Subject: Small spin-down centrifuge for our bench range

Hello,

We supply teaching and diagnostic laboratories, and we want a benchtop mini centrifuge for quick spins. Users need to bring droplets down from the cap and walls of a tube before they open it. There are no programmes: load, shut the lid and it spins, press once and it opens and stops. We expect to sell 20,000 a year.

It must take eight 1.5 or 2 ml tubes at once. Their bodies are 10.8 mm across, the rims 13 mm, and the tip lies 39 mm below the rim. A full one weighs about 3.2 g. We need at least 2,500 × g at the tip, reached within 5 s, and standstill within 5 s of opening. Users must be able to see that it has stopped.

Benches are crowded. With the lid shut, everything except the mains cord must fit within 180 mm wide, 200 mm deep and 130 mm high, and weigh no more than 0.8 kg. We stock cords with an IEC C5 connector and sell into countries from 100 to 240 V.

The drive must be off before the front of the lid has risen 8 mm. Opening should take one gloved finger and less than 6 N. Sooner or later somebody will forget the balancing tube. That must not damage the machine or send it across the bench.

Tubes leak. Spills must stay where they can be wiped up with mild detergent or 70% ethanol, away from the motor, and the part that holds the tubes must come off without tools.

We are aiming at a factory cost of about €30, packed. Please tell us what you have to give up to get near it.

Regards,
Product manager, laboratory equipment

## Design

**How fast, and at what radius**

The force at the tip is 1.118 × 10⁻⁵ × radius in cm × rpm². Tubes standing upright would spin at a radius of about 23.5 mm and need 9,750 rpm for 2,500 × g, and their droplets would spread along the wall. Lying flat, with mouths 23.5 mm from the axis, their tips reach 62.5 mm. The bowl then grows from 117 to 140 mm, and with the 45 mm that the shell adds to its width, the machine is 185 mm wide: over the limit.

I tilt the tubes 45 degrees. The tips run at 23.5 + 39 × 0.707 = 51 mm, and 7,500 rpm gives 3,200 × g. A full tube, its centre of mass about 39 mm out, then pulls with 0.0032 × 785² × 0.039 = 77 N. This is the load on each rotor place, and also the unbalance if one tube is forgotten.

**A rotor that comes off by hand**

A machined aluminium rotor would be strong, but the cost aim rules out machining eight slanted holes 20,000 times a year. The rotor is one ABS moulding. Its sloping wall is 4 mm thick and square to the tubes, and each rim rests on both sides of an 11 mm hole. At speed the tube leans into a hollow saddle under the skirt, and eight webs tie skirt to dish. I estimate 15 MPa at the webs' corners, still to be tested.

The rotor snaps onto an acetal hub. Two flats carry the torque, a 20 mm cone centres the rotor, and two spring fingers hold it down. Spinning throws the fingers outward, so they grip harder.

**Living with unbalance**

Even 0.1 g of mismatch throws 0.0001 × 785² × 0.039 = 2.4 N, 125 times a second, in a machine that weighs 6 N. Ballast is one answer, but a 2 mm steel plate of 150 cm² adds 236 g and brings the mass to 0.86 kg, over the limit.

So the motor floats. A stamped steel plate with four legs hangs it in four ribbed silicone grommets, near its centre of mass. At 8 N/mm each, with about 0.2 kg afloat, the bounce frequency is √(32,000 / 0.2) = 400 rad/s, or 3,800 rpm, which run-up passes quickly. Grommets four times as stiff would put it at 7,600 rpm, right on the running speed.

The hub has 3.4 mm of room all round where it passes through the motor cover. With one tube missing I estimate 1.5 mm of movement at full speed, and more on the way up.

The mounts alone can't keep the machine in place with a tube forgotten, so it must not get that far. The driver reads the speed from the motor's own voltage and holds 1,500 rpm for 0.5 s, while an accelerometer on the board feels the housing. One missing tube then moves it on its rubber feet by an estimated 0.02 mm, which is 0.00002 × 157² = 0.5 m/s². If the shaking passes a set limit, the driver cuts the drive at once; otherwise the rotor runs up.

**Power and braking**

An external adapter would be simple, but it would lie on the bench outside the size limit. The supply therefore sits inside, behind a C6 inlet and a rocker switch. The board hangs under the bowl's closed floor, and a partition in the base keeps the mains leads away from the motor.

A brushed 12 V motor serves the cost aim: it runs at 7,500 rpm on 0.5 A, or 6 W. From rest it would draw 12 / 2.2 = 5.5 A, so a driver limits the starting current and the supply can stay small. When the lid opens, a changeover switch takes the motor off the driver and puts a resistor across it, which brakes the rotor.

**One press to open**

A solenoid lock that waits for standstill would be safer, but it adds a coil, standstill sensing and more logic. To save these, the model has a mechanical latch. Button, catch and runners are one acetal piece with 3 mm of travel. The catch overlaps the lid's lip by 1.5 mm, and its sloping face lets the lid shut without touching the button. The latch spring rises from 2 to 3.5 N.

Two sprung pins push the lid up once it is free. They are weak, 1.4 N each when shut, because their push also becomes friction on the catch. The lid rim works the switch through a plunger.

**Keeping spills out**

The bowl is part of the housing, so the only opening in its floor is the one for the drive. A silicone ring, squeezed from 1.5 to 1.2 mm, seals the motor cover there. The cover's top slopes outward, and a 1.5 mm upstand surrounds the shaft opening under the hub's 25 mm collar. Liquid that runs down the plunger, catch or lift pins meets a sealed switch or the base.

**What 20,000 a year asks of the shapes**

This volume pays for injection moulds. Housing, base, motor cover and small brackets are flame-retardant ABS, with walls mostly about 2 mm, draft and cored bosses. The housing needs slides for the latch openings, back panel and hinge; the slots for rocker and inlet run down to its lower edge, and tongues on the base close them. The lid is clear polycarbonate, because a loose tube carries about 1.5 J. Latch, hub, lift pins and plunger are acetal, which slides and flexes well. The ring and the studded rubber sole are compression moulded, and the motor plate is stamped.

Motor, grommets, switches, inlet and screws are bought. The grommets must be the soft ribbed kind; a solid one of the same size won't do.

**Order of assembly**

1. Fit the grommets to the plate, screw on the motor and hang it in its cover.
2. Press on the hub at the bench, with the shaft's tail on the anvil. Add the ring and screw this drive into the housing from below.
3. Fit the lift pins, springs and seats, then latch, latch spring and plunger. The guide follows, carrying the lid switch.
4. Fit the board, rocker and inlet, and plug in the leads.
5. Glue the sole to the base and close the housing with four screws.
6. Add label, lid and hinge pin, and snap on the rotor.

**Check against the brief**

The two changes asked for below, boots and a lid lock, aren't in the model that follows yet, and both hold up its release. Its board is still bare, too: supply, driver and cut-out must be designed before the tests that need them.

- Eight tubes: met, with 11 mm holes for 10.8 mm bodies.
- 2,500 × g: met by calculation, 3,200 × g, and 2,890 if the motor runs 5% slow.
- At speed in 5 s, stopped in 5 s: to be tested. With full tubes I estimate 3.8 + 0.5 = 4.3 s, counting the hold at 1,500 rpm, and 3.2 s.
- Seeing it stop: met by the clear lid.
- Size, shut: met, 162 × 182 × 114 mm over the hinge, against 180 × 200 × 130 mm. Open, the lid reaches back until the machine needs about 250 mm of depth.
- Mass: to be weighed when complete. It is 0.62 kg as drawn, which leaves 0.18 kg for the board's components and the lid lock.
- Mains: a C6 inlet takes the C5 cord. Operation from 100 to 240 V is to be tested.
- Drive off before 8 mm: met without the plunger's boot, to be tested with it, because only the switch's 1.5 N spring lifts both. The switch is fully released after 3.2 mm at the plunger, or 3.2 × 158.5 / 146.5 = 3.5 mm at the lid's front.
- Button under 6 N: to be tested; I estimate 4.4 N without the boot. With a friction of 0.8 the rubber feet hold only 0.8 × 6.1 = 4.9 N, so with the boot, or on a wet bench, the machine may slide. The lid lock's solenoid must therefore draw the catch, so that the button only has to work a light switch.
- Forgotten tube: to be tested. At full speed 77 / ((7,500 / 3,800)² − 1) = 27 N would reach the housing, and the feet hold 4.9 N. The cut-out therefore stops the drive by 1,500 rpm, where 77 / 25 / (1 − (1,500 / 3,800)²) = 3.6 N reaches the housing. Its limit is to be set by trial, on a wet bench too, and so is the run-up to be tested with the smaller mismatches that it lets pass.
- Spills: to be tested in the bowl; missed outside it, because liquid that runs down into the base can't be wiped up. Silicone boots on plunger, latch and lift pins must keep it out, also for the mains leads' sake, and will stiffen the button. The lid shuts at most 1 mm above its seat, so the seat must be given room for them. The lid is not aerosol-tight, and repeated ethanol wiping of the ABS and polycarbonate needs a trial.
- Rotor off without tools: met by the snap fit. I estimate a pull of 19 N, more than the machine's weight of 6.1 N, so the other hand must hold it down.
- €30: not costed; parts, assembly and packing must be priced before release. The moulded rotor, brushed motor and snap-on hub serve it; the cut-out and the two changes add to it.

The main thing the model gives up for cost is the lid lock. The lid can be opened while the rotor is still slowing down, and this needs a safety assessment before sale. A finger could meet the rotor near full speed, so the solenoid lock must go in after all: one press brakes, and the lid opens at standstill. In a power cut it must stay locked, and a tool must free the tubes.

design.py (build123d, millimetres) builds the pieces and their assembly, and ends with product, the parts list, where each made piece names the folder of its shop programs. Its other words: bodies: what moves as one, the first standing still; joins: how the copies of a body hold; joints: a tree, each at 0 in the pose drawn; after: joints that move first; holds_by: the pair that keeps a setting, or hand, or load; stops: copies that meet at the end of a range; followers: pushed along until they touch; springs: their two ends; cables: drawn only; order: each copy with the way it comes from, and how far; show: about six seconds of the product at work; comes_out: pulls right out; limbs: a latch, tab or flap that bends as part of its piece; carries: the load of its use; yearly: how many are made in a year; spec: the ratings, loads, sizes and flows of such a product. Part 1 of 2:

FILE: design.py
"""Benchtop mini centrifuge for eight 1.5 or 2 ml tubes. The rotor's axis is Z."""
from functools import cache
from math import atan, atan2, cos, degrees, radians, sin, tan

from build123d import *


# Shell: an egg with a flat back, sized at the seam; the leans are mm a mm of height
half_w, nose, tail, mid_y, back_y, seam_z = 81, 99.5, 83.5, -5, 67.5, 9
side_lean, nose_lean, tail_lean, back_lean = 0.12, 0.28, 0.1, 0.04
wall, draft, play = 2.2, 0.7, 0.25
ledge_w, seat_w, seat_tilt, edge_r = 5, 4, 0.046, 0.7
ledge_line = [(-115, 25.5), (-97, 29), (-83, 39), (-70, 53.5), (-57, 66), (-36, 73.5), (0, 76)]  # y, z
seat_line = [(0, 51), (19, 52.5), (31, 58.5), (44, 71), (56, 80.5), (68, 84), (90, 85)]  # x, z
rim_line = [(0, 61), (19, 63), (31, 68), (44, 78), (56, 85), (68, 87.5), (90, 88)]  # x, z
bowl_r, floor_z, floor_hole_r = 58.5, 57, 36.5
label_r, label_gap, label_t = (38, 55), 58, 0.2

# Lid and hinge
lid_top, crown_r, shoulder_r, lid_gap, lid_open = 114, 135, 20, 0.3, 100
hinge_y, hinge_z, pin_d, pin_l, knuckle_r = 70, 54.5, 2, 54, 3.3
lid_line = [(x, z + 0.5 * (x > 40)) for x, z in seat_line]  # the rim's sides stand further off the seat, so that the nose lands first
pin_tight, pin_free, pin_chamfer = pin_d - 0.02, pin_d + 0.1, 0.3  # the knurled cheek, and the other three
knuckles = [(-21, -9.2), (-6.6, 6.6), (9.2, 21)]
lugs = [(-19.5, -11.5, 88), (-5.7, 5.7, 77), (11.5, 19.5, 88)]  # x from, x to, top
cheek_x, cradle_x, cradle_y, shelf_t = 24, 28, 77, 2.6
shelf_z = hinge_z - knuckle_r / sin(radians(lid_open)) + (cradle_y - hinge_y) / tan(radians(lid_open))

# Latch
button_d, button_y, button_z, stroke = 12, -96, 39, 3
catch_w, catch_y, catch_z, catch_top, catch_ramp = 7, -85.4, 52, 57.2, 2.1
lip_w, lip_y, lip_z = 9, -83.9, catch_z - 0.25
latch_y, latch_t, latch_w, runner_l, guide_z, guide_t = -78, 2, 19, 9, 32, 2
guide_y, latch_spring_y = latch_y + latch_t + stroke, button_y + 2.5
guide_screws = [(-14, -72), (14, -72)]

# Lift pins and switch plunger
lift_d, lift_top, lift_at = 5, 82.5, [(-55, -48.5), (55, -48.5)]
lift_stop_z, lift_seat_z, lift_bore, lift_flange, barrel_z, seat_t, seat_ear = 70, 64, 6.8, 1.5, 63, 2, 7.5
seat_screws = [(x, y + seat_ear) for x, y in lift_at]
plunger_at, plunger_turn, plunger_w, plunger_t, plunger_top, plunger_slope = (-31.3, -76.5), -35, 8, 2.4, 58.3, 0.6
sleeve_z, key_w, key_h = 40, 1.2, 5
switch_z, switch_h, switch_t, switch_stroke, switch_offset, switch_hole_z = 24, 10, 6.4, 3.2, 2.5, 3
switch_holes = [switch_offset + s * 9.5 / 2 for s in (-1, 1)]  # a V4 micro switch's, from its button

# Rotor and hub; the holes take 1.5 and 2 ml tubes (body 10.8, rim 13)
places, tube_hole, tube_r, tube_z, tube_tilt, rotor_turn = 8, 11, 23.5, 90, 45, -18.5
tube_at, lead_in = Pos(0, tube_r, tube_z) * Rot(X=tube_tilt), 0.2
hub_z, hub_top, hub_flats, hub_l, hub_d, hub_play = 77.5, 90, 12, 15.5, 17.5, 0.1
finger_w, finger_t, finger_y, bead_w, bead_h, bead_z = 4.6, 1.2, 7, 2.4, 0.6, 87.3
skirt_z, collar_d, sleeve_end = 84.3, 25, 70.5
cone_d, cone_h, cone_angle, rotor_z, dish_z, saddle_w, web_t = 20, 2.2, 20, hub_z + 0.5, 80.5, 6.5, 2.2

# Drive: the motor hangs by its plate in four grommets under its cover, near its centre of mass
motor_d, motor_l, motor_z, motor_boss, motor_pitch, shaft_d, shaft_flat, shaft_l = 29, 47, 64, 10, 16, 3.17, 1.2, 21
plate_t, plate_z, plate_r, leg_x, leg_w, foot_r, motor_clear = 1.5, 47, 6, 15, 13, 6, 2.8
mount_r = 26  # with 8 N/mm each, all critical speeds lie under 4700 rpm
mounts = [(mount_r, 0), (0, mount_r), (-mount_r, 0), (0, -mount_r)]
grommet_d, grommet_waist, grommet_bore, grommet_h, grommet_squeeze, washer_t, lock_t = 12, 8.5, 5.8, 6, 0.4, 0.8, 0.4
grommet_ribs, grommet_rib_w, grommet_wall = 4, 1.2, 0.7
grommet_z = plate_z + (plate_t - grommet_h) / 2
mount_z = grommet_z + grommet_squeeze
cover_r, tower_r, cover_top, cover_t = 32.5, 22.5, 72, 2
neck_r, neck_top, cover_fall = 6.5, 73.5, 0.6  # an upstand under the hub's collar, on a top that sheds spills
cover_z, flange_r, seal_w, gasket_t, gasket_z = 45.5, 39, 1.3, 1.5, floor_z - wall - 1.2  # the ring is squeezed 20%
cover_screws = [(44.5 * cos(radians(a)), 44.5 * sin(radians(a))) for a in range(90, 450, 60)]

# Base and sole
stud_h, stud_d, foot_d, sole_t, head_z, pilot, clear = 3, 6.3, 11.5, 1.5, 9, 2.4, 3.3
base_z = stud_h + sole_t
front_screws, rear_screws = ([(x, y) for x in (-53, 53)] for y in (-61, 43))
case_screws = front_screws + rear_screws
front_screw_l, rear_screw_l, case_grip = 38, 50, 9
pillars = [(at, head_z + length - case_grip) for group, length in ((front_screws, front_screw_l), (rear_screws, rear_screw_l)) for at in group]
half_studs = [(12, 57.5), (23.5, 57.5), (36, 57.5), (45.5, 51), (58.5, 36), (69, 12), (70, 0), (70, -12), (68, -25),
              (64.5, -37), (59.5, -49.5), (48, -68), (38, -78), (26.5, -86), (13, -91.5)]
studs = [(0, 57.5), *((s * x, y) for x, y in half_studs for s in (-1, 1))]
feet = [(-65, 25), (65, 25), (0, -93)]

# Back panel: x, z, width and height of the cut-outs for a 21 x 15 rocker in a wall of 2 to 3, and an IEC 60320 C6 inlet
rocker_cut, inlet_cut = (14.5, 22, 19.8, 12.9), (-15, 24, 20.2, 15.7)

# Inside the rocker switch, from its pivot: a sprung, greased plunger in the paddle's stem rides over a see-saw contact blade
rocker_throw, paddle_l, paddle_z, stem_d, stem_z = 24, 15.6, -1.5, 4.6, -7
toggle_d, toggle_l, toggle_seat_z, toggle_stroke = 2.8, 5, 2, 0.8
blade_l, blade_w, blade_t, blade_z, blade_tilt, well_z = 11, 4.8, 0.5, -8.5, 12, -10
tab_x, tab_w, tab_t, tab_z = 3.5, 4.8, 0.8, -17
toggle_z = (blade_z * cos(radians(blade_tilt)) + blade_t + toggle_d / 2) / cos(radians(rocker_throw / 2 + blade_tilt))  # the centre of the plunger's nose
toggle_top = toggle_z - toggle_d / 2 + toggle_l

# Board: it hangs face down under the bowl's sealed floor, away from every opening, with its mains end at the inlet
board_z, board_t = 37.5, 1.6
board_at = Pos(Z=board_z) * Rot(Y=180)
board_edge = [(-30, 22), (12, 22), (22, 12), (22, -12), (12, -23), (-6, -23), (-6, -54), (36, -54), (48, -42), (48, -32), (60, -20), (60, 26), (48, 38), (48, 52), (-30, 52)]
board_holes = [(-24, 40), (36, 39), (55.5, -5), (24, -45)]
board_screws = [(-x, y) for x, y in board_holes]
pads = {"live": (18, 37), "neutral": (25.92, 37), "earth": (16, 24), "to rocker": (-6, 37), "from rocker": (-13.92, 37),
        "brake": (4, -30), "common": (7.96, -30), "drive": (11.92, -30), "motor plus": (7.96, -42), "motor minus": (11.92, -42)}

LOW = (Align.CENTER, Align.CENTER, Align.MIN)


def post(at, d, z0, z1, taper=draft):
    """A drafted boss or core pin: d across at z0, wider toward z1."""
    h = abs(z1 - z0)
    plane = Plane((*at, z0), z_dir=(0, 0, z1 - z0))
    return Solid.make_cone(d / 2, d / 2 + h * tan(radians(taper)), h, plane) if taper else Solid.make_cylinder(d / 2, h, plane)


def pad(at, w, l, z0, z1, taper=draft, turn=0):
    """A drafted rib or pocket: w by l at z0, wider toward z1."""
    h = abs(z1 - z0)
    grow = h * tan(radians(taper))
    wedge = Solid.make_wedge(w, h, l, -grow, -grow, w + grow, l + grow) if taper else Solid.make_box(w, h, l)
    return Pos(*at, z0) * Rot(Z=turn) * Rot(X=90 if z1 > z0 else -90) * Pos(-w / 2, 0, -l / 2) * wedge


def pilot_hole(at, z, depth):
    return post(at, pilot, z - 1, z + depth, -0.5)


def prism(points, x0, x1):
    """A side profile (y, z), drawn along X."""
    return Solid.extrude(Face(Wire.make_polygon([(x0, y, z) for y, z in points])), (x1 - x0, 0, 0))


def back_at(z):
    return back_y - back_lean * (z - seam_z)


def egg(z, inset, step, rise, blended):
    """The shell's outline as it is at rise above the seam; step shortens its nose."""
    a, front, rear = half_w - side_lean * rise - inset, nose - nose_lean * rise - inset - step, tail - tail_lean * rise - inset
    limit = back_at(seam_z + rise) - inset if blended else tail
    turns = [radians(t) for t in range(0, 360, 15)]
    points = [Vector(a * sin(t), min(mid_y + (rear if cos(t) > 0 else front) * cos(t), limit), z) for t in turns]
    return Wire([Edge.make_spline(points, periodic=True, parameters=list(range(len(points) + 1)))])


def tier(z0, z1, inset=0, step=0, flare=None, blended=False):
    """The egg from z0 to z1, leaning as the shell does, or upright and wider at z1 by flare."""
    ends = [(z0, inset, z0 - seam_z), (z1, inset, z1 - seam_z)] if flare is None else [(z0, inset, 0), (z1, inset - flare, 0)]
    body = Solid.make_loft([egg(z, i, step, rise, blended) for z, i, rise in ends], ruled=True)
    back = [(back_at(seam_z + rise) - i, z) for z, i, rise in ends]
    (ya, za), (yb, zb) = back
    return body if blended else body.split(Plane((0, ya, za), z_dir=(0, za - zb, yb - ya)))


def above(line, drop, plane, way):
    """All that lies over a swept curve, which is first offset down by drop."""
    curve = Edge.make_spline([Vector(p) for p in line])
    points = [curve @ (k / 24) + (curve % (k / 24)).rotate(Axis.Z, -90) * drop for k in range(25)]
    a, b = points[0], points[-1]
    face = plane * Face(Wire([Edge.make_spline(points), *Wire.make_polygon([b, (b.X, 150), (a.X, 150), a], close=False).edges()]))
    return Solid.extrude(face.moved(Location(Vector(way) * -120)), Vector(way) * 240)


def above_saddle(half, drop, tilt=0):
    return above([(-x, z) for x, z in half[:0:-1]] + half, drop, Plane.XZ, (0, 1, tilt))


@cache
def form(inset):
    """The housing as a solid, inset from its skin: skirt, swept ledge, lid seat, saddle rim and bowl."""
    low = seam_z - inset
    with BuildPart() as body:
        add(tier(low, 95, inset))
        add(above(ledge_line, inset, Plane.YZ, (1, 0, 0)) - tier(0, 100, inset - 0.15, ledge_w + 0.15), mode=Mode.SUBTRACT)
        add(above_saddle(seat_line, inset, seat_tilt) - tier(0, 100, inset + seat_w, ledge_w + 0.5, blended=True), mode=Mode.SUBTRACT)
        add(above_saddle(rim_line, inset), mode=Mode.SUBTRACT)
        bowl = post((0, 0), 2 * (bowl_r + inset), floor_z - inset, 100, 2)
        add(bowl.fillet(3 + inset, bowl.edges().sort_by(Axis.Z)[:1]), mode=Mode.SUBTRACT)
    return body.part


def latch_openings():
    """The button's hole and the catch's window."""
    hole = Solid.make_cylinder(button_d / 2 + play, 50, Plane((0, latch_y - 3, button_z), z_dir=(0, -1, 0)))
    low, high, x = catch_z - 0.1, catch_top + play, catch_w / 2 + play
    return [hole, prism([(-130, low), (latch_y + 1, low), (latch_y + 1, high), (-130, high)], -x, x)]


def pin_bore(d, x0=-cradle_x, x1=cradle_x):
    return Solid.make_cylinder(d / 2, x1 - x0, Plane((x0, hinge_y, hinge_z), z_dir=(1, 0, 0)))


def pin_holes():
    """A slip fit through three cheeks, and a tight one in the fourth."""
    return [pin_bore(pin_free, x1=knuckles[2][0]), pin_bore(pin_tight, knuckles[2][1])]


def pin_notches():
    return [pad((s * (cradle_x + 47), hinge_y + 2), 100, 7, hinge_z - 1.2, hinge_z + 1.2, 0) for s in (-1, 1)]


def lift_holes():
    return [post(at, lift_d + play, lift_stop_z, 92, 0.5) for at in lift_at]


def cheek(x0, x1, r, toe, low, high):
    """An eye of the hinge, on a web from the back wall."""
    y = back_at(hinge_z) - 1
    return pin_bore(2 * r, x0, x1) + prism([(y, low - 0.3), (toe, low), (hinge_y + r, hinge_z), (hinge_y, high), (y, high)], x0, x1)


def hinge_cradle():
    with BuildPart() as cradle:
        y = back_at(hinge_z) - 1
        add(prism([(y, shelf_z), (cradle_y, shelf_z), (cradle_y - 0.1, shelf_z - shelf_t), (y, shelf_z - shelf_t - 0.4)], 0, cheek_x))
        add(cheek(knuckles[1][1] + play, knuckles[2][0] - play, 3.5, cradle_y - 0.2, shelf_z - 0.3, hinge_z - 1))
        add(cheek(knuckles[2][1] + play, cheek_x, 3.5, cradle_y - 0.2, shelf_z - 0.3, hinge_z - 1))
        add(cheek(cheek_x, cradle_x, 4, hinge_y + 4.2, shelf_z - 0.3, hinge_z + 2))
        mirror(about=Plane.YZ)
        add([*pin_holes(), *pin_notches()], mode=Mode.SUBTRACT)
    return cradle.part


def case_boss(at, z):
    # It meets a pillar of the base, and a web ties it to the wall
    web = Pos(*at) * Rot(Z=degrees(atan2(at[1] - mid_y, at[0]))) * pad((5, 0), 10, 1.2, z + 1, 90, 0.5)
    return post(at, 5.8, z, 90, 0.5) + web


def bosses():
    # Under the deck: screw bosses, lift pin barrels, the latch's stop ribs, webs to its guide's bosses, and the plunger's sleeve
    return [*(case_boss(at, z) for at, z in pillars),
            *(post(at, 5.8, guide_z, 70, 0.5) for at in guide_screws),
            *(post(at, 5.8, board_z, floor_z + 3, 0.5) for at in board_screws),
            *(post(at, 6.5, cover_z + cover_t, floor_z) for at in cover_screws),
            *(post(at, lift_bore + 3, barrel_z, 90) + post(ear, 5.8, barrel_z, 90, 0.5) for at, ear in zip(lift_at, seat_screws)),
            *(pad((x, latch_y - 8), 1.2, 16, guide_z + 2, 60, 0.5) for x in (-8, 8)),
            *(pad((x, y - 12), 1.2, 24, guide_z + 2, 60, 0.5) for x, y in guide_screws),
            pad(plunger_at, plunger_w + 3.6, plunger_t + 3.6, sleeve_z, 70, turn=plunger_turn)]


def cored_holes():
    # Pilots for the screws, the lift pins' bores, the plunger's keyway and the floor's opening
    depths = ((guide_screws, guide_z, 24), (board_screws, board_z, 17), (cover_screws, cover_z, 10), (seat_screws, barrel_z, 18))
    return [*(pilot_hole(at, z, depth) for group, z, depth in depths for at in group),
            *(pilot_hole(at, z, 20 if at in front_screws else 24) for at, z in pillars),
            *(post(at, lift_bore, lift_stop_z, barrel_z - 1, 0.5) for at in lift_at),
            Pos(*plunger_at) * Rot(Z=plunger_turn) * pad((0, plunger_t), key_w + 0.4, 3, sleeve_z + key_h + 0.5, sleeve_z - 1, 0.5),
            post((0, 0), 2 * floor_hole_r, floor_z - 3, floor_z, 0)]


def plunger_slot():
    return pad(plunger_at, plunger_w + 0.4, plunger_t + 0.4, plunger_top + 2, sleeve_z - 1, 0.5, plunger_turn)


def panel_slots():
    return [pad((x, back_y), w, 10, 0, z + h / 2, 0) for x, z, w, h in (rocker_cut, inlet_cut)]


def crests():
    """The outer edges of ledge, seat and rim."""
    return [e for e in form(0).edges().filter_by(GeomType.BSPLINE) if e.length > 60 and e.center().Z > 2 * seam_z and not e.is_interior]


def make_housing():
    with BuildPart() as inside:
        add(bosses())
        add(form(wall / 2), mode=Mode.INTERSECT)
    with BuildPart() as housing:
        add(form(0))
        add(form(wall), mode=Mode.SUBTRACT)
        add(inside.part)
        fillet([housing.edges().sort_by(lambda e: (e.center() - crest.center()).length)[0] for crest in crests()], edge_r)
        add(hinge_cradle())
        add([*cored_holes(), plunger_slot(), *panel_slots(), *latch_openings(), *lift_holes()], mode=Mode.SUBTRACT)
    return housing.part


@cache
def dome(inset):
    """The lid as a solid, inset from its skin."""
    with BuildPart() as body:
        add(tier(40, 120, inset, ledge_w, blended=True))
        with Locations(Location((0, 0, lid_top - crown_r), (90, 0, 0))):
            Sphere(crown_r - inset, mode=Mode.INTERSECT, rotation=(0, 0, -90))
        fillet(body.faces().filter_by(GeomType.SPHERE).edges(), shoulder_r - inset)
    return body.part


def lip_window():
    # The window over the lip, which the catch enters
    return prism([(-130, lip_z), (-81, lip_z), (-81, catch_top + 0.4), (-130, catch_top + 0.4)], -lip_w / 2, lip_w / 2)


def lid_lip():
    return prism([(-86.5, lip_z), (lip_y, lip_z), (lip_y, lip_z - 0.6), (-86.8, lip_z - 4.2), (-87.5, lip_z - 4.2)], -lip_w / 2, lip_w / 2)


def lid_hinge():
    """Three knuckles, each on a web and two ribs; when the lid is open, the ribs lie on the cradle's shelf."""
    front, rear, crown = hinge_y - knuckle_r, hinge_y + knuckle_r, hinge_z + knuckle_r
    with BuildPart() as hinge:
        add([prism([(62, 50), (front + 1, 50), (front + 1, crown - 1), (hinge_y, crown), (62, crown + 0.6)], x0, x1) for x0, x1 in knuckles])
        add(above_saddle(lid_line, -lid_gap, seat_tilt), mode=Mode.INTERSECT)
        for x0, x1 in knuckles:
            add([pin_bore(2 * knuckle_r, x0, x1), prism([(front, hinge_z), (hinge_y, hinge_z), (hinge_y, crown), (front - 0.05, crown)], x0, x1)])
        for x0, x1, top in lugs:
            rib = [(60, crown), (hinge_y, crown), (hinge_y, hinge_z), (rear, hinge_z), (rear - 0.08, hinge_z + 9), (back_at(top) + 2, top - 1), (60, top + 1)]
            add([prism(rib, x0 - 1, x1 + 1) & pad((x, 66), 1.2, 16, top + 2, hinge_z, 0.5) for x in (x0 + 0.7, x1 - 0.7)])
    return hinge.part


def make_lid():
    """As it lies when shut."""
    with BuildPart() as lid:
        add(dome(0))
        add(above_saddle(lid_line, -lid_gap, seat_tilt), mode=Mode.INTERSECT)
        add(lid_hinge())
        add(dome(wall), mode=Mode.SUBTRACT)
        add(lid_lip())
        add([lip_window(), pin_bore(pin_d + 0.2)], mode=Mode.SUBTRACT)
    return lid.part


def make_hinge_pin():
    # Knurled in the right-hand cheek; drawn plain
    with BuildPart() as pin:
        Cylinder(pin_d / 2, pin_l)
        chamfer(pin.edges().filter_by(GeomType.CIRCLE), pin_chamfer)
    return pin.part


def hub_head(gap):
    """Two flats that drive the rotor, between round corners."""
    return pad((0, 0), hub_flats + 2 * gap, hub_l + 2 * gap, hub_top, hub_z, 0.5) & post((0, 0), hub_d + 2 * gap, hub_top, hub_z, 0.5)


def hub_cone(height):
    # The rotor seats and centres on this cone alone
    return post((0, 0), cone_d, hub_z, hub_z + height, -cone_angle)


def tube_bore():
    """A slanted hole with a lead-in. Beyond the dish it hollows the saddle."""
    # Its sides are eased underneath, so that it draws from the mould
    ease = [Pos(s * 2.5, -0.7, -4.2) * Rot(X=90) * Solid.make_sphere(3.5) for s in (-1, 1)]
    return tube_at * (post((0, 0), tube_hole, -lead_in, -20, 0) + post((0, 0), tube_hole, -lead_in, 1, 40) + ease)


def tube_saddle():
    # A pad under the skirt, in line with the hole: the spinning tube lies in its hollow
    return prism([(26, 90), (33, skirt_z), (41, skirt_z), (32, 94)], -9, 9) & pad((0, 35), saddle_w, 20, skirt_z, 97, 0.5)


def rotor_web():
    # Between two holes, it ties the skirt to the dish
    return prism([(19, dish_z + 0.2), (38.5, skirt_z + 0.1), (31, 94)], -9, 9) & pad((0, 30), web_t, 30, dish_z, 97, 0.5)


def make_rotor():
    with BuildPart() as rotor:
        with BuildSketch(Plane.XZ) as half:
            Polygon((0, rotor_z), (12.2, rotor_z), (12.3, dish_z), (19.6, dish_z), (30.2, 91.1), (37.2, skirt_z), (42.5, skirt_z), (42.4, 85.8),
                    (34.8, 92.6), (34.2, 97), (30.5, 97), (17, 83.5), (10.3, 83.5), (10.1, 89), (0, 89), align=None)
            fillet(half.vertices().group_by(Axis.Y)[-1], 2.2)
            fillet(half.vertices().filter_by(lambda v: v.Y == 89 and v.X > 0), 0.6)
            fillet(half.vertices().sort_by_distance((30, 91))[0], 1.5)
        revolve(axis=Axis.Z)
        with PolarLocations(0, places, 180 / places):
            add(rotor_web())
        with PolarLocations(0, places):
            add(tube_saddle())
            add(tube_bore(), mode=Mode.SUBTRACT)
        add([hub_head(hub_play), hub_cone(cone_h + 0.4)], mode=Mode.SUBTRACT)
        add(pad((0, 0), bead_w + 1.2, hub_l + 2 * (hub_play + bead_h + 0.15), bead_z, hub_top, 0), mode=Mode.SUBTRACT)  # ledges for the hub's beads
        with Locations((-13, 0, 84.5), (13, 0, 84.5)):
            Sphere(1.6, mode=Mode.SUBTRACT)
    return rotor.part


def shaft_section(d):
    with BuildSketch() as section:
        Circle(d / 2)
        with Locations((shaft_flat + (d - shaft_d) / 2, 0)):
            Rectangle(d, d, align=(Align.MIN, Align.CENTER), mode=Mode.SUBTRACT)
    return section.sketch


def hub_hollows():
    # Coring beside the shaft and under the cone
    return [pad((s * x, 0), 1.2, l, top, hub_z - 2, 0.5) for x, l, top in ((3.9, 4.6, hub_top - 2), (7.2, 7, hub_z + 0.5)) for s in (-1, 1)]


def make_hub():
    ledge, root = hub_l / 2 + hub_play, hub_l / 2 - 0.2
    with BuildPart() as hub:
        add(hub_head(0))
        chamfer(hub.edges().group_by(Axis.Z)[-1], 0.6)
        add(hub_cone(cone_h))
        add([pad((0, s * 7), finger_w + 2.4, 6.2, hub_z, hub_top + 1, 0.5) for s in (-1, 1)], mode=Mode.SUBTRACT)
        finger = pad((0, finger_y), finger_w, finger_t, hub_top - 0.3, hub_z, 0.5)
        bead = prism([(root, bead_z - 0.42), (ledge + bead_h, bead_z + 0.3), (ledge + bead_h, bead_z + 0.9), (root, bead_z + 2)], -bead_w / 2, bead_w / 2)
        add([Rot(Z=a) * part for a in (0, 180) for part in (finger, bead)])  # drawn free: each bead presses 0.2 into its ledge, and holds the rotor down on the cone
        add([post((0, 0), collar_d, hub_z - 2, hub_z, 0), post((0, 0), 6, sleeve_end, hub_z - 1, 1)])
        extrude(Pos(Z=motor_z) * shaft_section(shaft_d - 0.1), amount=shaft_l, mode=Mode.SUBTRACT)
        add([post((0, 0), shaft_d + 0.1, hub_z - 1, sleeve_end, 1), *hub_hollows()], mode=Mode.SUBTRACT)
        with Locations((0, 0, hub_top)):
            CounterSinkHole(1, 2, hub_top - motor_z - shaft_l, 120)
        add([post((s * 3.7, 0), 2.8, hub_top - 0.15, hub_top, 0) for s in (-1, 1)], mode=Mode.SUBTRACT)  # ejector pads
    return hub.part


def make_cover():
    with BuildPart() as cover:
        with BuildSketch(Plane.XZ) as half:
            t, shoulder = cover_t, (tower_r - 0.8, cover_top - cover_fall)
            Polygon((neck_r, neck_top), (neck_r + 1.5, neck_top), (neck_r + 1.7, cover_top), shoulder, (tower_r, floor_z), (cover_r - 3.5, floor_z),
                    (cover_r - 2.5, floor_z + 1), (cover_r - 0.1, floor_z + 1), (cover_r, gasket_z), (flange_r - 0.2, gasket_z), (flange_r, cover_z),
                    (flange_r - t, cover_z), (flange_r - t - 0.2, gasket_z - t), (cover_r - t, gasket_z - t), (cover_r - t - 0.1, floor_z - t),
                    (tower_r - t, floor_z - t), (tower_r - t - 0.7, cover_top - cover_fall - t), (neck_r + 0.1, cover_top - t), align=None)
            fillet(half.vertices().sort_by_distance(shoulder)[0], 2)
        revolve(axis=Axis.Z)
        with Locations(*mounts):  # a post through each grommet, and a ring that seats it
            ceiling, seat = floor_z - t + 0.5, grommet_z + grommet_h
            add([post((0, 0), grommet_bore, mount_z, ceiling, 0.5), post((0, 0), 10.6, seat, ceiling) - post((0, 0), 8.2, ceiling, seat)])
            add(pilot_hole((0, 0), mount_z, floor_z - t - mount_z), mode=Mode.SUBTRACT)
        with BuildSketch(Plane.XY.offset(cover_z)):  # ears
            with PolarLocations(flange_r + 2.5, len(cover_screws), 90):
                Rectangle(8, 10)
            with Locations(*cover_screws):
                Circle(4)
                Circle(clear / 2, mode=Mode.SUBTRACT)
        extrude(amount=cover_t)
    return cover.part


def make_cover_ring():
    with BuildPart() as ring:
        with BuildSketch(Plane.XZ) as half:
            Polygon((cover_r, gasket_z), (floor_hole_r + seal_w, gasket_z), (floor_hole_r + seal_w, gasket_z + gasket_t), (floor_hole_r - 0.2, gasket_z + gasket_t),
                    (floor_hole_r - 0.3, floor_z + 0.6), (cover_r, floor_z + 0.6), align=None)
            fillet(half.vertices().group_by(Axis.Y)[-1], 0.6)
        revolve(axis=Axis.Z)
    return ring.part


def make_label():
    with BuildPart() as label:
        with BuildSketch():
            Circle(label_r[1])
            Circle(label_r[0], mode=Mode.SUBTRACT)
            x = 60 * tan(radians(label_gap / 2))
            Polygon((0, 0), (-x, -60), (x, -60), align=None, mode=Mode.SUBTRACT)
        extrude(amount=label_t)
    return label.part


def make_motor_plate():
    # A spider with four legs, with its origin on the motor's face
    t, drop, toe = plate_t, plate_z - motor_z, mount_r + leg_w / 2
    with BuildPart() as leg:
        with BuildSketch(Plane.XZ) as side:
            Polygon((0, 0), (leg_x, 0), (leg_x, drop), (toe, drop), (toe, drop + t), (leg_x + t, drop + t), (leg_x + t, t), (0, t), align=None)
            for corners, r in (({(leg_x, 0), (leg_x + t, drop + t)}, t), ({(leg_x + t, t), (leg_x, drop)}, 2 * t)):
                fillet([v for v in side.vertices() if (round(v.X, 3), round(v.Y, 3)) in corners], r)
        extrude(amount=leg_w / 2, both=True)
        fillet(leg.edges().filter_by(Axis.Z).group_by(Axis.X)[-1], foot_r)
    with BuildPart() as plate:
        with PolarLocations(0, len(mounts)):
            add(leg.part)
        fillet(plate.edges().filter_by(Axis.Z).sort_by_distance((0, 0, 0))[:4], plate_r)
        Hole(motor_boss / 2 + 0.1)
        with GridLocations(motor_pitch, 0, 2, 1):
            Hole(motor_clear / 2)
        with Locations(*mounts):
            Hole(grommet_waist / 2)
    return plate.part


def latch_hollows():
    # The spring's seat in the button, and the coring of the catch
    hollows = [post((0, 0), 8.2, latch_spring_y - latch_y, latch_t), pad((0, button_z - (catch_z + catch_top) / 2), catch_w - 3, 2, -3.5, latch_t)]
    return [Rot(X=-90) * hollow for hollow in hollows]


def make_latch():
    """Button, plate and catch in one; its origin is on the button's axis, at the plate's front."""
    tip, low, top, nose_y, foot = button_y - latch_y, catch_z - button_z, catch_top - button_z, catch_y - latch_y, guide_z + 0.1 - button_z
    with BuildPart() as catch:
        add(prism([(1, low), (nose_y, low + 0.05), (nose_y, low + 0.4), (nose_y + catch_ramp, top - 0.05), (1, top)], -catch_w / 2, catch_w / 2))
        fillet(catch.edges().filter_by(Axis.X).group_by(Axis.Z)[-2], 0.6)
        ramp = catch.faces().sort_by_distance((0, nose_y + catch_ramp / 2, (low + top) / 2))[0]
        fillet(ramp.edges().filter_by(Plane.YZ), 0.5)
    with BuildPart() as latch:
        with BuildSketch() as half:
            with BuildLine():
                RadiusArc((0, tip), (button_d / 2 - 0.15, tip + 0.6), -28)
                Polyline((button_d / 2 - 0.15, tip + 0.6), (button_d / 2 + 0.02, 1), (0, 1), (0, tip))
            make_face()
            fillet(half.vertices().sort_by(Axis.Y)[1], 1.4)
        revolve(axis=Axis.Y)
        add(prism([(0, foot), (latch_t, foot), (latch_t, top), (0.2, top)], -latch_w / 2, latch_w / 2))
        for s in (-1, 1):  # runners, which keep it from cocking under the lid's push
            add(Pos(s * (latch_w / 2 - 1), 0, foot + 2.5) * Rot(X=-90) * pad((0, 0), 2, 5, latch_t, latch_t + runner_l, -0.5))
        add(catch.part)
        add(latch_hollows(), mode=Mode.SUBTRACT)
    return latch.part


def switch_pilots():
    # In the guide, for the lid switch's screws
    return [Pos(plunger_at[0] + x, plunger_at[1] - guide_y, switch_z + switch_hole_z - guide_z) * Rot(X=-90) * post((0, 0), 1.8, 0, 11, -0.5) for x in switch_holes]


def make_latch_guide():
    # The latch slides on its floor, its wall seats the spring and ends the stroke, and its arm carries the lid switch
    face, back, low = plunger_at[1] + switch_t / 2 - guide_y, 9.5, switch_z + 0.5 - guide_z
    end = plunger_at[0] + switch_holes[0] - 3
    with BuildPart() as guide:
        with BuildSketch(Plane.XY.offset(-guide_t)):
            RectangleRounded(36, 2 * back, 3)
            with Locations((end / 2, (face + back) / 2)):
                Rectangle(-end, back - face)
            with Locations(*[(x, y - guide_y) for x, y in guide_screws]):
                Circle(clear / 2, mode=Mode.SUBTRACT)
        extrude(amount=guide_t)
        add(pad((0, 1), latch_w - 5, 1.8, 14, 0, 0.5))
        add([prism([(1, 0), (8, 0), (1, 13)], -10, 10) & pad((x, 4), 1, 10, 13, 0, 0.5) for x in (-5, 5)])
        add(pad((end / 2 + 8, back - 1), 15 - end, 1.4, low, -guide_t, 0.5))
        add([pad((plunger_at[0] + x, back / 2 - 1), 4.6, back, low, -guide_t, 0.5).split(Plane.XZ.offset(-face), Keep.BOTTOM) for x in switch_holes])
        add(switch_pilots(), mode=Mode.SUBTRACT)
    return guide.part


def lift_hollow():
    # The spring's seat in the pin
    return post((0, 0), 3.15, lift_top - lift_stop_z - lift_d / 2, -lift_flange, 0.5)


def make_lift_pin():
    h, r = lift_top - lift_stop_z, lift_d / 2
    with BuildPart() as pin:
        add([post((0, 0), lift_d - 0.2, h, 0, 0.5), post((0, 0), lift_bore - 0.4, -lift_flange, 0, 0)])
        fillet(pin.edges().sort_by(Axis.Z)[-1], r - 0.3)
        add(lift_hollow(), mode=Mode.SUBTRACT)
    return pin.part


def make_spring_seat():
    # It shuts a lift pin's barrel, and carries the spring on a pointed spigot
    plug = lift_seat_z - barrel_z
    with BuildPart() as seat:
        with BuildSketch(Plane.XY.offset(-seat_t)):
            with Locations((0, seat_ear / 2)):
                SlotCenterToCenter(seat_ear, 9, 90)
            with Locations((0, seat_ear)):
                Circle(clear / 2, mode=Mode.SUBTRACT)
        extrude(amount=seat_t)
        add([post((0, 0), lift_bore - 0.3, plug, 0, 5), post((0, 0), 1.2, plug + 4, plug, 7)])
    return seat.part


def make_plunger():
    """Its origin is at the shoulder that meets the sleeve."""
    h, w, foot = plunger_top - sleeve_z, plunger_w / 2, switch_z + switch_h + switch_stroke - sleeve_z
    with BuildPart() as plunger:
        with BuildSketch(Plane.XZ) as side:
            Polygon((-w - 1.8, foot), (w + 1.8, foot), (w + 1.8, 0), (w, 0), (w, h - plunger_slope * w), (-w, h + plunger_slope * w), (-w, 0), (-w - 1.8, 0), align=None)
            fillet(side.vertices().sort_by(Axis.Y)[-2:], 0.6)
        extrude(amount=plunger_t / 2, both=True)
        add(pad((0, plunger_t / 2), key_w, plunger_t, 0, key_h, 0))  # a key, so that it goes in one way only
    return plunger.part


def tray():
    """The base's outside below the seam."""
    return tier(base_z, seam_z, sole_t + 0.5, flare=0.5)


def head_recesses():
    return [post(at, 6.6, head_z, base_z) for at in case_screws]


@cache
def make_base():
    with BuildPart() as base:
        add([tray(), tier(seam_z, seam_z + 2.5, wall + 0.3)])
        add(tier(base_z + wall, seam_z + 3, 4.8, flare=0.2), mode=Mode.SUBTRACT)
        for x, z, w, h in (rocker_cut, inlet_cut):  # tongues that close the slots
            top = z - h / 2
            add(prism([(back_y, seam_z), (back_at(top), top), (back_at(top) - 2, top), (back_y - 2.6, seam_z)], x - w / 2 + play, x + w / 2 - play))
        add([post(at, 9.5, head_z + wall, base_z + 1) + post(at, 6.8, z, head_z, 0.5) for at, z in pillars])
        add(pad((4, 20), 52, 1.4, board_z - 3.5, base_z + 1, 0.5))  # a partition between the mains leads and the motor
        add([*head_recesses(), *(post(at, clear + 0.2, head_z, z, 0.5) for at, z in pillars)], mode=Mode.SUBTRACT)
    return base.part


@cache
def make_sole():
    with BuildPart() as sole:
        add(tier(stud_h, seam_z, 0.6, flare=0.6))
        fillet(sole.faces().sort_by(Axis.Z)[0].edges(), 1.5)
        add(tray(), mode=Mode.SUBTRACT)
        add([post(at, stud_d, 0, stud_h + 0.5, 3) for at in studs] + [post(at, foot_d, 0, stud_h + 0.5, 3) for at in feet])
        add([post(at, 8.5, stud_h - 1, 0, 3) - post(at, stud_d, 0, stud_h, 3) for at in feet], mode=Mode.SUBTRACT)
        add([post(at, 7, 0, seam_z, 0) for at in case_screws], mode=Mode.SUBTRACT)
        add([pad((0, 31.5), 50, 26, stud_h + 0.4, 0, 0), pad((0, -60), 42, 12, stud_h + 0.4, 0, 0)], mode=Mode.SUBTRACT)  # for the rating plate and the serial number
    return sole.part


def make_board():
    with BuildPart() as board:
        with BuildSketch() as outline:
            Polygon(*board_edge[::-1], align=None)
            fillet(outline.vertices(), 2)
            with Locations(*board_holes):
                Circle(1.6, mode=Mode.SUBTRACT)
            with Locations(pads["earth"]):
                Circle(0.75, mode=Mode.SUBTRACT)
        extrude(amount=board_t)
    return board.part


def coil(outer, wire, length):
    with BuildPart() as spring:
        Cylinder(outer / 2, length, align=LOW)
        Hole(outer / 2 - wire)
    return spring.part


latch_coil = dict(outer=7.5, wire=0.6, length=guide_y - latch_spring_y)
lift_coil = dict(outer=3, wire=0.3, length=lift_top - lift_d / 2 - lift_seat_z)
rocker_coil = dict(outer=toggle_d, wire=0.4, length=toggle_seat_z - toggle_top)


def make_latch_spring():
    return coil(**latch_coil)


def make_lift_spring():
    return coil(**lift_coil)


# Bought parts

def make_screw(d=2.9, length=9.5, head=5.5, head_h=2.4, point=2.3):
    with BuildPart() as screw:
        with BuildSketch(Plane.XZ):
            Polygon((0, -length), (d / 2 - point / 2, -length), (d / 2, point - length), (d / 2, 0), (head / 2, 0), (head / 2, head_h * 0.55),
                    (head / 3, head_h), (0, head_h), align=None)
        revolve(axis=Axis.Z)
        add([pad((0, 0), d * 0.6, d / 5, head_h * 0.45, head_h, 8, turn) for turn in (0, 90)], mode=Mode.SUBTRACT)
    return screw.part


def make_washer():
    return coil(9, 2.9, washer_t)


def make_lock_washer():
    # Drawn flat, without its teeth
    return coil(5.5, 1.4, lock_t)


def make_grommet():
    # A thin spool sits in the plate's hole, and only its ribs bear on post, ring and washer
    middle = Plane.XY.offset(grommet_h / 2)
    with BuildPart() as grommet:
        with BuildSketch():
            with PolarLocations(0, grommet_ribs // 2, angular_range=180):
                Rectangle(grommet_d - 0.2, grommet_rib_w)
            Circle(grommet_bore / 2, mode=Mode.SUBTRACT)
        extrude(amount=grommet_h)
        with BuildSketch(middle):
            Circle(grommet_d / 2)
            Circle(grommet_waist / 2 - grommet_wall, mode=Mode.SUBTRACT)
        extrude(amount=plate_t / 2 + grommet_wall, both=True)
        with BuildSketch(middle):
            Circle(grommet_d)
            Circle(grommet_waist / 2, mode=Mode.SUBTRACT)
        extrude(amount=plate_t / 2, both=True, mode=Mode.SUBTRACT)
    return grommet.part


def make_motor():
    with BuildPart() as motor:
        add(post((0, 0), motor_d, -motor_l, 0, 0))
        fillet(motor.edges().sort_by(Axis.Z)[-1], 1.2)
        add(post((0, 0), motor_boss, -motor_l - 3, 2.5, 0))
        add([pad((0, y), 2.8, 0.5, -motor_l - 5, -motor_l, 0) for y in (-11, 11)])
        Hole(shaft_d / 2 + 0.025)
        add([post((s * motor_pitch / 2, 0), 2.5, -5, 0, 0) for s in (-1, 1)], mode=Mode.SUBTRACT)
    return motor.part


def make_motor_shaft():
    # Its tail stands out of the motor, and takes the press's force when the hub goes on.
    # Its last 8 mm are knurled to 3.3, and bite into the hub; drawn plain
    with BuildPart() as shaft:
        add(post((0, 0), shaft_d, -motor_l - 4, 4, 0))
        extrude(shaft_section(shaft_d), amount=shaft_l)
    return shaft.part


switch_tails = {name: switch_offset + k * 7.5 for name, k in (("common", -1), ("drive", 0), ("brake", 1))}


def make_lid_switch():
    with BuildPart() as switch:
        add(pad((switch_offset, 0), 20, switch_t, 0, switch_h, 0))
        add([post((x, 0), 2.4, -3, 0, 0) for x in switch_tails.values()])
        add(pad((0, 0), 4.1, 3.1, switch_h - 1 - switch_stroke, switch_h, 0), mode=Mode.SUBTRACT)
        with Locations(*[(x, 0, switch_hole_z) for x in switch_holes]):
            Cylinder(1.2, switch_t, rotation=(90, 0, 0), mode=Mode.SUBTRACT)
    return switch.part


def make_lid_switch_button():
    with BuildPart() as button:
        add(pad((0, 0), 4, 3, switch_h - 1, switch_h + switch_stroke, 0))
        fillet(button.edges().group_by(Axis.Z)[-1], 0.8)
    return button.part


def panel_body(cut, bezel, depth):
    """A body in its cut-out, with a bezel before the wall and a rib behind it on each side."""
    w, h = cut[2] - 0.2, cut[3] - 0.2
    return [pad((0, 0), w, h, -depth, 0, 0), pad((0, 0), *bezel, 0, 2, 0), pad((0, 0), w + 2, h - 4, -wall - 2, -wall - 0.05, 0)]


def make_rocker():
    # Its two terminals are drawn in one with the case
    lean = radians(rocker_throw / 2)
    stop_z = paddle_z * cos(lean) - paddle_l / 2 * sin(lean)
    contact_z = blade_z - (tab_x + tab_t / 2) * tan(radians(blade_tilt))
    with BuildPart() as switch:
        add(panel_body(rocker_cut, (21, 15), 11))
        add(pad((0, 0), paddle_l + 1, 10.2, stop_z, 2, 0), mode=Mode.SUBTRACT)  # its floor stops the paddle both ways
        add(pad((0, 0), blade_l + 0.3, blade_w + 0.3, well_z, stop_z, 0), mode=Mode.SUBTRACT)
        add(Solid.make_cylinder(1.05, 12, Plane((0, -6, 0), z_dir=(0, 1, 0))), mode=Mode.SUBTRACT)
        # One terminal carries the blade's rest and its knife edge, the other is the fixed contact
        add([pad((x, 0), tab_t, tab_w, tab_z, contact_z, 0) for x in (-tab_x, tab_x)])
        with BuildSketch(Plane.XZ):
            Polygon((-tab_x, well_z), (tab_t / 2, well_z), (tab_t / 2, contact_z), (0, blade_z), (-tab_t / 2, contact_z), (-tab_x, contact_z), align=None)
        extrude(amount=tab_w / 2, both=True)
    return switch.part


def make_rocker_paddle():
    end = paddle_l / 2
    with BuildPart() as paddle:
        with BuildSketch(Plane.XZ):
            Polygon((-end, paddle_z), (end, paddle_z), (end, 1), (7, 3.8), (0, 3), (-7, 3.8), (-end, 1), align=None)
        extrude(amount=5, both=True)
        Cylinder(1, 11.8, rotation=(90, 0, 0))
        add(post((0, 0), stem_d, stem_z, paddle_z, 0))  # the stem, bored for spring and plunger
        add(post((0, 0), toggle_d + 0.1, stem_z, toggle_seat_z, 0), mode=Mode.SUBTRACT)
    return paddle.part


def make_rocker_plunger():
    with BuildPart() as plunger:
        Cylinder(toggle_d / 2, toggle_l - toggle_d / 2, align=LOW)
        Sphere(toggle_d / 2)
    return plunger.part


def make_rocker_spring():
    return coil(**rocker_coil)


def make_rocker_blade():
    with BuildPart() as blade:
        Box(blade_l, blade_w, blade_t, align=LOW)
    return blade.part


inlet_pins = {"live": (-5, -2), "neutral": (5, -2), "earth": (0, 2.5)}


def make_inlet():
    with BuildPart() as inlet:
        add(panel_body(inlet_cut, (22.5, 18.5), 14))
        add([post(at, 8.4, -12, 2, 0) for at in inlet_pins.values()], mode=Mode.SUBTRACT)
        add([post(at, 2.36, -19, -2, 0) for at in inlet_pins.values()])
    return inlet.part


def on_back(cut):
    return Pos(cut[0], back_at(cut[1]), cut[1]) * Rot(X=degrees(atan(back_lean)) - 90) * Rot(Z=180)

rocker_at, inlet_at = on_back(rocker_cut), on_back(inlet_cut)
paddle_at, blade_at = rocker_at * Rot(Y=rocker_throw / 2), rocker_at * Pos(Z=blade_z) * Rot(Y=-blade_tilt)
rotor_at, switch_at = Rot(Z=rotor_turn), Pos(*plunger_at, switch_z)
lid_at = Pos(0, hinge_y, hinge_z) * Rot(X=-lid_open) * Pos(0, -hinge_y, -hinge_z)

if __name__ == "__main__":
    screw, motor_screw, up = make_screw(), make_screw(2.5, 5, 5, 2.1, 0.4), Rot(X=180)
    grommet, washer, lock_washer = make_grommet(), make_washer(), make_lock_washer()
    front_screw, rear_screw, switch_screw = make_screw(length=front_screw_l), make_screw(length=rear_screw_l), make_screw(2.2, 13, 4.2, 1.8, 1.8)
    lift_pin, lift_spring, spring_seat = make_lift_pin(), make_lift_spring(), make_spring_seat()
    assembly = Compound(children=[
        Pos() * make_housing(),  # Housing-1
        Pos() * make_base(),  # Base-1
        Pos() * make_sole(),  # Sole-1
        lid_at * make_lid(),  # Lid-1
        Pos(0, hinge_y, hinge_z) * Rot(Y=90) * make_hinge_pin(),  # Hinge pin-1
        rotor_at * make_rotor(),  # Rotor-1
        rotor_at * make_hub(),  # Hub-1
        Pos() * make_cover(),  # Motor cover-1
        Pos() * make_cover_ring(),  # Cover ring-1
        Pos(Z=floor_z) * make_label(),  # Warning label-1
        Pos(Z=motor_z) * make_motor_plate(),  # Motor plate-1
        Pos(Z=motor_z) * make_motor(),  # Motor-1
        Pos(Z=motor_z) * rotor_at * make_motor_shaft(),  # Motor shaft-1
        *[Pos(s * motor_pitch / 2, 0, motor_z + plate_t) * lock_washer for s in (-1, 1)],  # Lock washer
        *[Pos(s * motor_pitch / 2, 0, motor_z + plate_t + lock_t) * motor_screw for s in (-1, 1)],  # Motor screw
        *[Pos(*at, grommet_z) * grommet for at in mounts],  # Grommet
        *[Pos(*at, mount_z - washer_t) * washer for at in mounts],  # Washer
        *[Pos(*at, mount_z - washer_t) * up * screw for at in mounts],  # Mount screw
        *[Pos(*at, cover_z) * up * screw for at in cover_screws],  # Cover screw
        Pos(0, latch_y, button_z) * make_latch(),  # Latch-1
        Pos(0, latch_spring_y, button_z) * Rot(X=-90) * make_latch_spring(),  # Latch spring-1
        Pos(0, guide_y, guide_z) * make_latch_guide(),  # Latch guide-1
        *[Pos(*at, guide_z - guide_t) * up * screw for at in guide_screws],  # Guide screw
        *[Pos(*at, lift_stop_z) * lift_pin for at in lift_at],  # Lift pin
        *[Pos(*at, lift_seat_z) * lift_spring for at in lift_at],  # Lift spring
        *[Pos(*at, barrel_z) * spring_seat for at in lift_at],  # Spring seat
        *[Pos(*at, barrel_z - seat_t) * up * screw for at in seat_screws],  # Seat screw
        Pos(*plunger_at, sleeve_z) * Rot(Z=plunger_turn) * make_plunger(),  # Plunger-1
        board_at * make_board(),  # Board-1
        *[Pos(*at, board_z - board_t) * up * screw for at in board_screws],  # Board screw
        switch_at * make_lid_switch(),  # Lid switch-1
        switch_at * make_lid_switch_button(),  # Lid switch button-1
        *[switch_at * Pos(x, -switch_t / 2, switch_hole_z) * Rot(X=90) * switch_screw for x in switch_holes],  # Switch screw
        rocker_at * make_rocker(),  # Power switch-1
        paddle_at * make_rocker_paddle(),  # Power switch rocker-1
        paddle_at * Pos(Z=toggle_z) * make_rocker_plunger(),  # Power switch plunger-1
        paddle_at * Pos(Z=toggle_top) * make_rocker_spring(),  # Power switch spring-1
        blade_at * make_rocker_blade(),  # Power switch blade-1
        inlet_at * make_inlet(),  # Mains inlet-1
        *[Pos(*at, head_z) * up * front_screw for at in front_screws],  # Case screw
        *[Pos(*at, head_z) * up * rear_screw for at in rear_screws],  # Long case screw
    ])


def made(name, material, finish):
    return {name: {"folder": name.lower().replace(" ", "_"), "material": material, "finish": finish}}


def copies(name, count):
    return [f"{name}-{k + 1}" for k in range(count)]


def put(names, way, travel):
    return {"put": names if isinstance(names, list) else [names], "from": way, "travel": travel}


def lead(*points):
    """A wire through (place, direction) pairs."""
    return [["frame", list(at), way] for at, way in points]


UP, DOWN, FRONT, BACK = [0, 0, 1], [0, 0, -1], [0, -1, 0], [0, 1, 0]
white, blue, grey, black = "#d9d9d4 plastic", "#174a7c plastic", "#85888c plastic", "black plastic"
motor_name = "DC motor 395, 12 V 2.2 ohm, 7500 rpm at 0.5 A, 3.17 through shaft with flat and knurl"
lid_switch_name = "sealed long-travel V4 micro switch, IP67, changeover, 5 A, 1.5 N, trips at 1 of 3.2 mm, potted leads"
rocker_name = "rocker switch 21 x 15, 250 V 3 A, 4 N, with a toggle spring of 3.1 N/mm, free length 7.5"
rocker_parts = ["Power switch-1", *(f"Power switch {part}-1" for part in ("rocker", "plunger", "spring", "blade"))]
inlet_lug = {name: (inlet_at * Pos(*at, -19)).position for name, at in inlet_pins.items()}
rocker_lug = [(rocker_at * Pos(x, 0, tab_z)).position for x in (tab_x, -tab_x)]
motor_lug = [(0, y, motor_z - motor_l - 5) for y in (-11, 11)]
lid_crown, lid_rim = (lid_at * Pos(0, 0, lid_top)).position, (lid_at * Pos(0, -88.5, 47.5)).position
rotor_lift = hub_top - hub_z
fingers = {"rear finger": 1, "front finger": -1}
pad_at = {name: (board_at * Pos(*at, board_t)).position for name, at in pads.items()}
switch_lug = {name: (switch_at * Pos(x, 0, -3)).position for name, x in switch_tails.items()}

product = {
    "name": "Benchtop mini centrifuge",
    "yearly": 20000,
    "pieces": {
        **made("Housing", "ABS V0", white), **made("Base", "ABS V0", blue), **made("Sole", "rubber NR", "#174a7c rubber"),
        **made("Lid", "PC", "clear"), **made("Hinge pin", "stainless steel 420", "stainless steel"),
        **made("Rotor", "ABS", blue), **made("Hub", "acetal (POM)", grey),
        **made("Motor cover", "ABS V0", white), **made("Cover ring", "silicone", "#85888c rubber"),
        **made("Warning label", "PVC", "#e0d426 plastic"), **made("Motor plate", "steel DC01", "zinc steel"),
        **made("Latch", "acetal (POM)", blue), **made("Latch guide", "ABS V0", white),
        **made("Latch spring", "stainless steel 304", "stainless steel"), **made("Lift spring", "stainless steel 304", "stainless steel"),
        **made("Lift pin", "acetal (POM)", "#a0a4a8 plastic"), **made("Plunger", "acetal (POM)", white),
        **made("Spring seat", "ABS V0", white), **made("Board", "FR4", "green plastic"),
        "Motor": {"bought": motor_name, "finish": "zinc steel", "material": "steel", "grams": 105,
                  "threads": [{"male": False, "d": 2.5, "pitch": 0.45, "from": [x, 0, 0], "to": [x, 0, -5]} for x in (-motor_pitch / 2, motor_pitch / 2)]},
        "Motor shaft": {"bought": motor_name, "finish": "steel", "material": "steel", "grams": 5},
        "Lid switch": {"bought": lid_switch_name, "finish": black, "grams": 2},
        "Lid switch button": {"bought": lid_switch_name, "finish": "red plastic", "grams": 0.1},
        "Power switch": {"bought": rocker_name, "finish": black, "grams": 4},
        "Power switch rocker": {"bought": rocker_name, "finish": black, "grams": 1},
        "Power switch plunger": {"bought": rocker_name, "finish": white, "material": "PA6", "grams": 0.03},
        "Power switch spring": {"bought": rocker_name, "finish": "steel", "material": "spring steel", "grams": 0.06},
        "Power switch blade": {"bought": rocker_name, "finish": "silver", "material": "brass", "grams": 0.2},
        "Mains inlet": {"bought": "mains inlet IEC 60320 C6, 250 V 2.5 A", "finish": black, "grams": 6},
        "Grommet": {"bought": "ribbed silicone isolator grommet 12 x 6, 20 Shore A, 8 N/mm", "finish": "black rubber", "material": "silicone"},
        "Washer": {"bought": "large washer ISO 7093 3.2 x 9", "finish": "zinc steel", "material": "steel"},
        "Motor screw": {"bought": "ISO7045 M2.5x5"},
        "Lock washer": {"bought": "serrated lock washer DIN 6798 A 2.7", "finish": "zinc steel", "material": "steel"},
        **{f"{use} screw": {"bought": "TAPPING 2.9x9.5"} for use in ("Mount", "Cover", "Guide", "Seat", "Board")},
        "Switch screw": {"bought": "TAPPING 2.2x13"},
        "Case screw": {"bought": f"TAPPING 2.9x{front_screw_l}"}, "Long case screw": {"bought": f"TAPPING 2.9x{rear_screw_l}"},
    },
    "bodies": {"frame": ["Housing-1"], "lid": ["Lid-1"], "spindle": ["Motor shaft-1", "Hub-1"], "rotor": ["Rotor-1"], "latch": ["Latch-1"],
               "left pin": ["Lift pin-1"], "right pin": ["Lift pin-2"], "plunger": ["Lid switch button-1", "Plunger-1"],
               "rocker": ["Power switch rocker-1"], "toggle": ["Power switch plunger-1"], "blade": ["Power switch blade-1"]},
    # The plunger stands on the switch's button, whose own spring lifts both; one body
    "joins": [["Hinge pin-1", "Housing-1", "press"], ["Hub-1", "Motor shaft-1", "press"], ["Sole-1", "Base-1", "glue"],
              ["Warning label-1", "Housing-1", "glue"], ["Plunger-1", "Lid switch button-1", "rests"]],
    "joints": [
        # The button is pressed only to open; in shutting, the lip pushes the catch aside by its ramp
        {"name": "lid", "type": "hinge", "on": "frame", "moves": "lid", "at": [0, hinge_y, hinge_z], "axis": [1, 0, 0], "range": [0, lid_open],
         "after": {"button": stroke}, "holds_by": ["Lid-1", "Latch-1"]},
        {"name": "spin", "type": "hinge", "on": "frame", "moves": "spindle", "at": [0, 0, motor_z], "axis": UP},
        {"name": "rotor", "type": "slide", "on": "spindle", "moves": "rotor", "at": [0, 0, hub_z], "axis": UP, "range": [0, rotor_lift], "comes_out": True,
         "holds_by": ["Hub-1", "Rotor-1"]},
        {"name": "button", "type": "slide", "on": "frame", "moves": "latch", "at": [0, button_y, button_z], "axis": BACK, "range": [0, stroke]},
        *[{"name": body, "type": "slide", "on": "frame", "moves": body, "at": [*at, lift_stop_z], "axis": DOWN, "range": [0, lift_stop_z - lift_flange - lift_seat_z]}
          for body, at in zip(("left pin", "right pin"), lift_at)],
        {"name": "plunger", "type": "slide", "on": "frame", "moves": "plunger", "at": [*plunger_at, sleeve_z], "axis": DOWN, "range": [0, switch_stroke]},
        {"name": "power", "type": "hinge", "on": "frame", "moves": "rocker", "at": rocker_at.position, "axis": (rocker_at * Rot(X=90)).z_axis.direction,
         "range": [0, rocker_throw], "holds_by": ["Power switch plunger-1", "Power switch blade-1"]},
        {"name": "toggle", "type": "slide", "on": "rocker", "moves": "toggle", "at": (paddle_at * Pos(Z=toggle_z)).position, "axis": paddle_at.z_axis.direction,
         "range": [0, toggle_stroke]},
        {"name": "blade", "type": "hinge", "on": "frame", "moves": "blade", "at": blade_at.position, "axis": blade_at.y_axis.direction, "range": [0, 2 * blade_tilt]},
    ],
    # Shut, the lift pins hold the lip up against the catch, and the seat stops the lid 0.55 further down; one stop
    "stops": [{"joint": "lid", "at": 0, "between": ["Lid-1", "Housing-1"]}, {"joint": "lid", "at": lid_open, "between": ["Lid-1", "Housing-1"]},
              {"joint": "button", "at": 0, "between": ["Latch-1", "Housing-1"]}, {"joint": "button", "at": stroke, "between": ["Latch-1", "Latch guide-1"]},
              {"joint": "rotor", "at": 0, "between": ["Rotor-1", "Hub-1"]},
              *[{"joint": "power", "at": at, "between": ["Power switch rocker-1", "Power switch-1"]} for at in (0, rocker_throw)],
              *[{"joint": "blade", "at": at, "between": ["Power switch blade-1", "Power switch-1"]} for at in (0, 2 * blade_tilt)]],
    "followers": [{"joint": "left pin", "between": ["Lift pin-1", "Lid-1"], "toward": -1}, {"joint": "right pin", "between": ["Lift pin-2", "Lid-1"], "toward": -1},
                  {"joint": "plunger", "between": ["Plunger-1", "Lid-1"], "toward": -1},
                  {"joint": "toggle", "between": ["Power switch plunger-1", "Power switch blade-1"], "toward": -1},
                  {"joint": "blade", "between": ["Power switch blade-1", "Power switch plunger-1"], "toward": 1},  # the plunger tips it as it passes the knife edge
                  *[{"joint": name, "between": [name, "Rotor-1"], "toward": -1} for name in fingers]],
    "limbs": [{"name": name, "of": "Hub-1", "box": [[-3, min(s * 5, s * 9), hub_z + 0.3], [3, max(s * 5, s * 9), hub_top]],
               "at": (rotor_at * Pos(0, s * finger_y, hub_z + 0.3)).position, "axis": rotor_at.x_axis.direction * s, "range": [0, 5]} for name, s in fingers.items()],
    "springs": [{"copy": "Latch spring-1", "from": ["latch", [0, latch_spring_y, button_z]], "to": ["frame", [0, guide_y, button_z]]},
                *[{"copy": spring, "from": ["frame", [*at, lift_seat_z]], "to": [body, [*at, lift_seat_z + lift_coil["length"]]]}
                  for spring, body, at in zip(copies("Lift spring", 2), ("left pin", "right pin"), lift_at)],
                {"copy": "Power switch spring-1", "from": ["rocker", (paddle_at * Pos(Z=toggle_seat_z)).position], "to": ["toggle", (paddle_at * Pos(Z=toggle_top)).position]}],
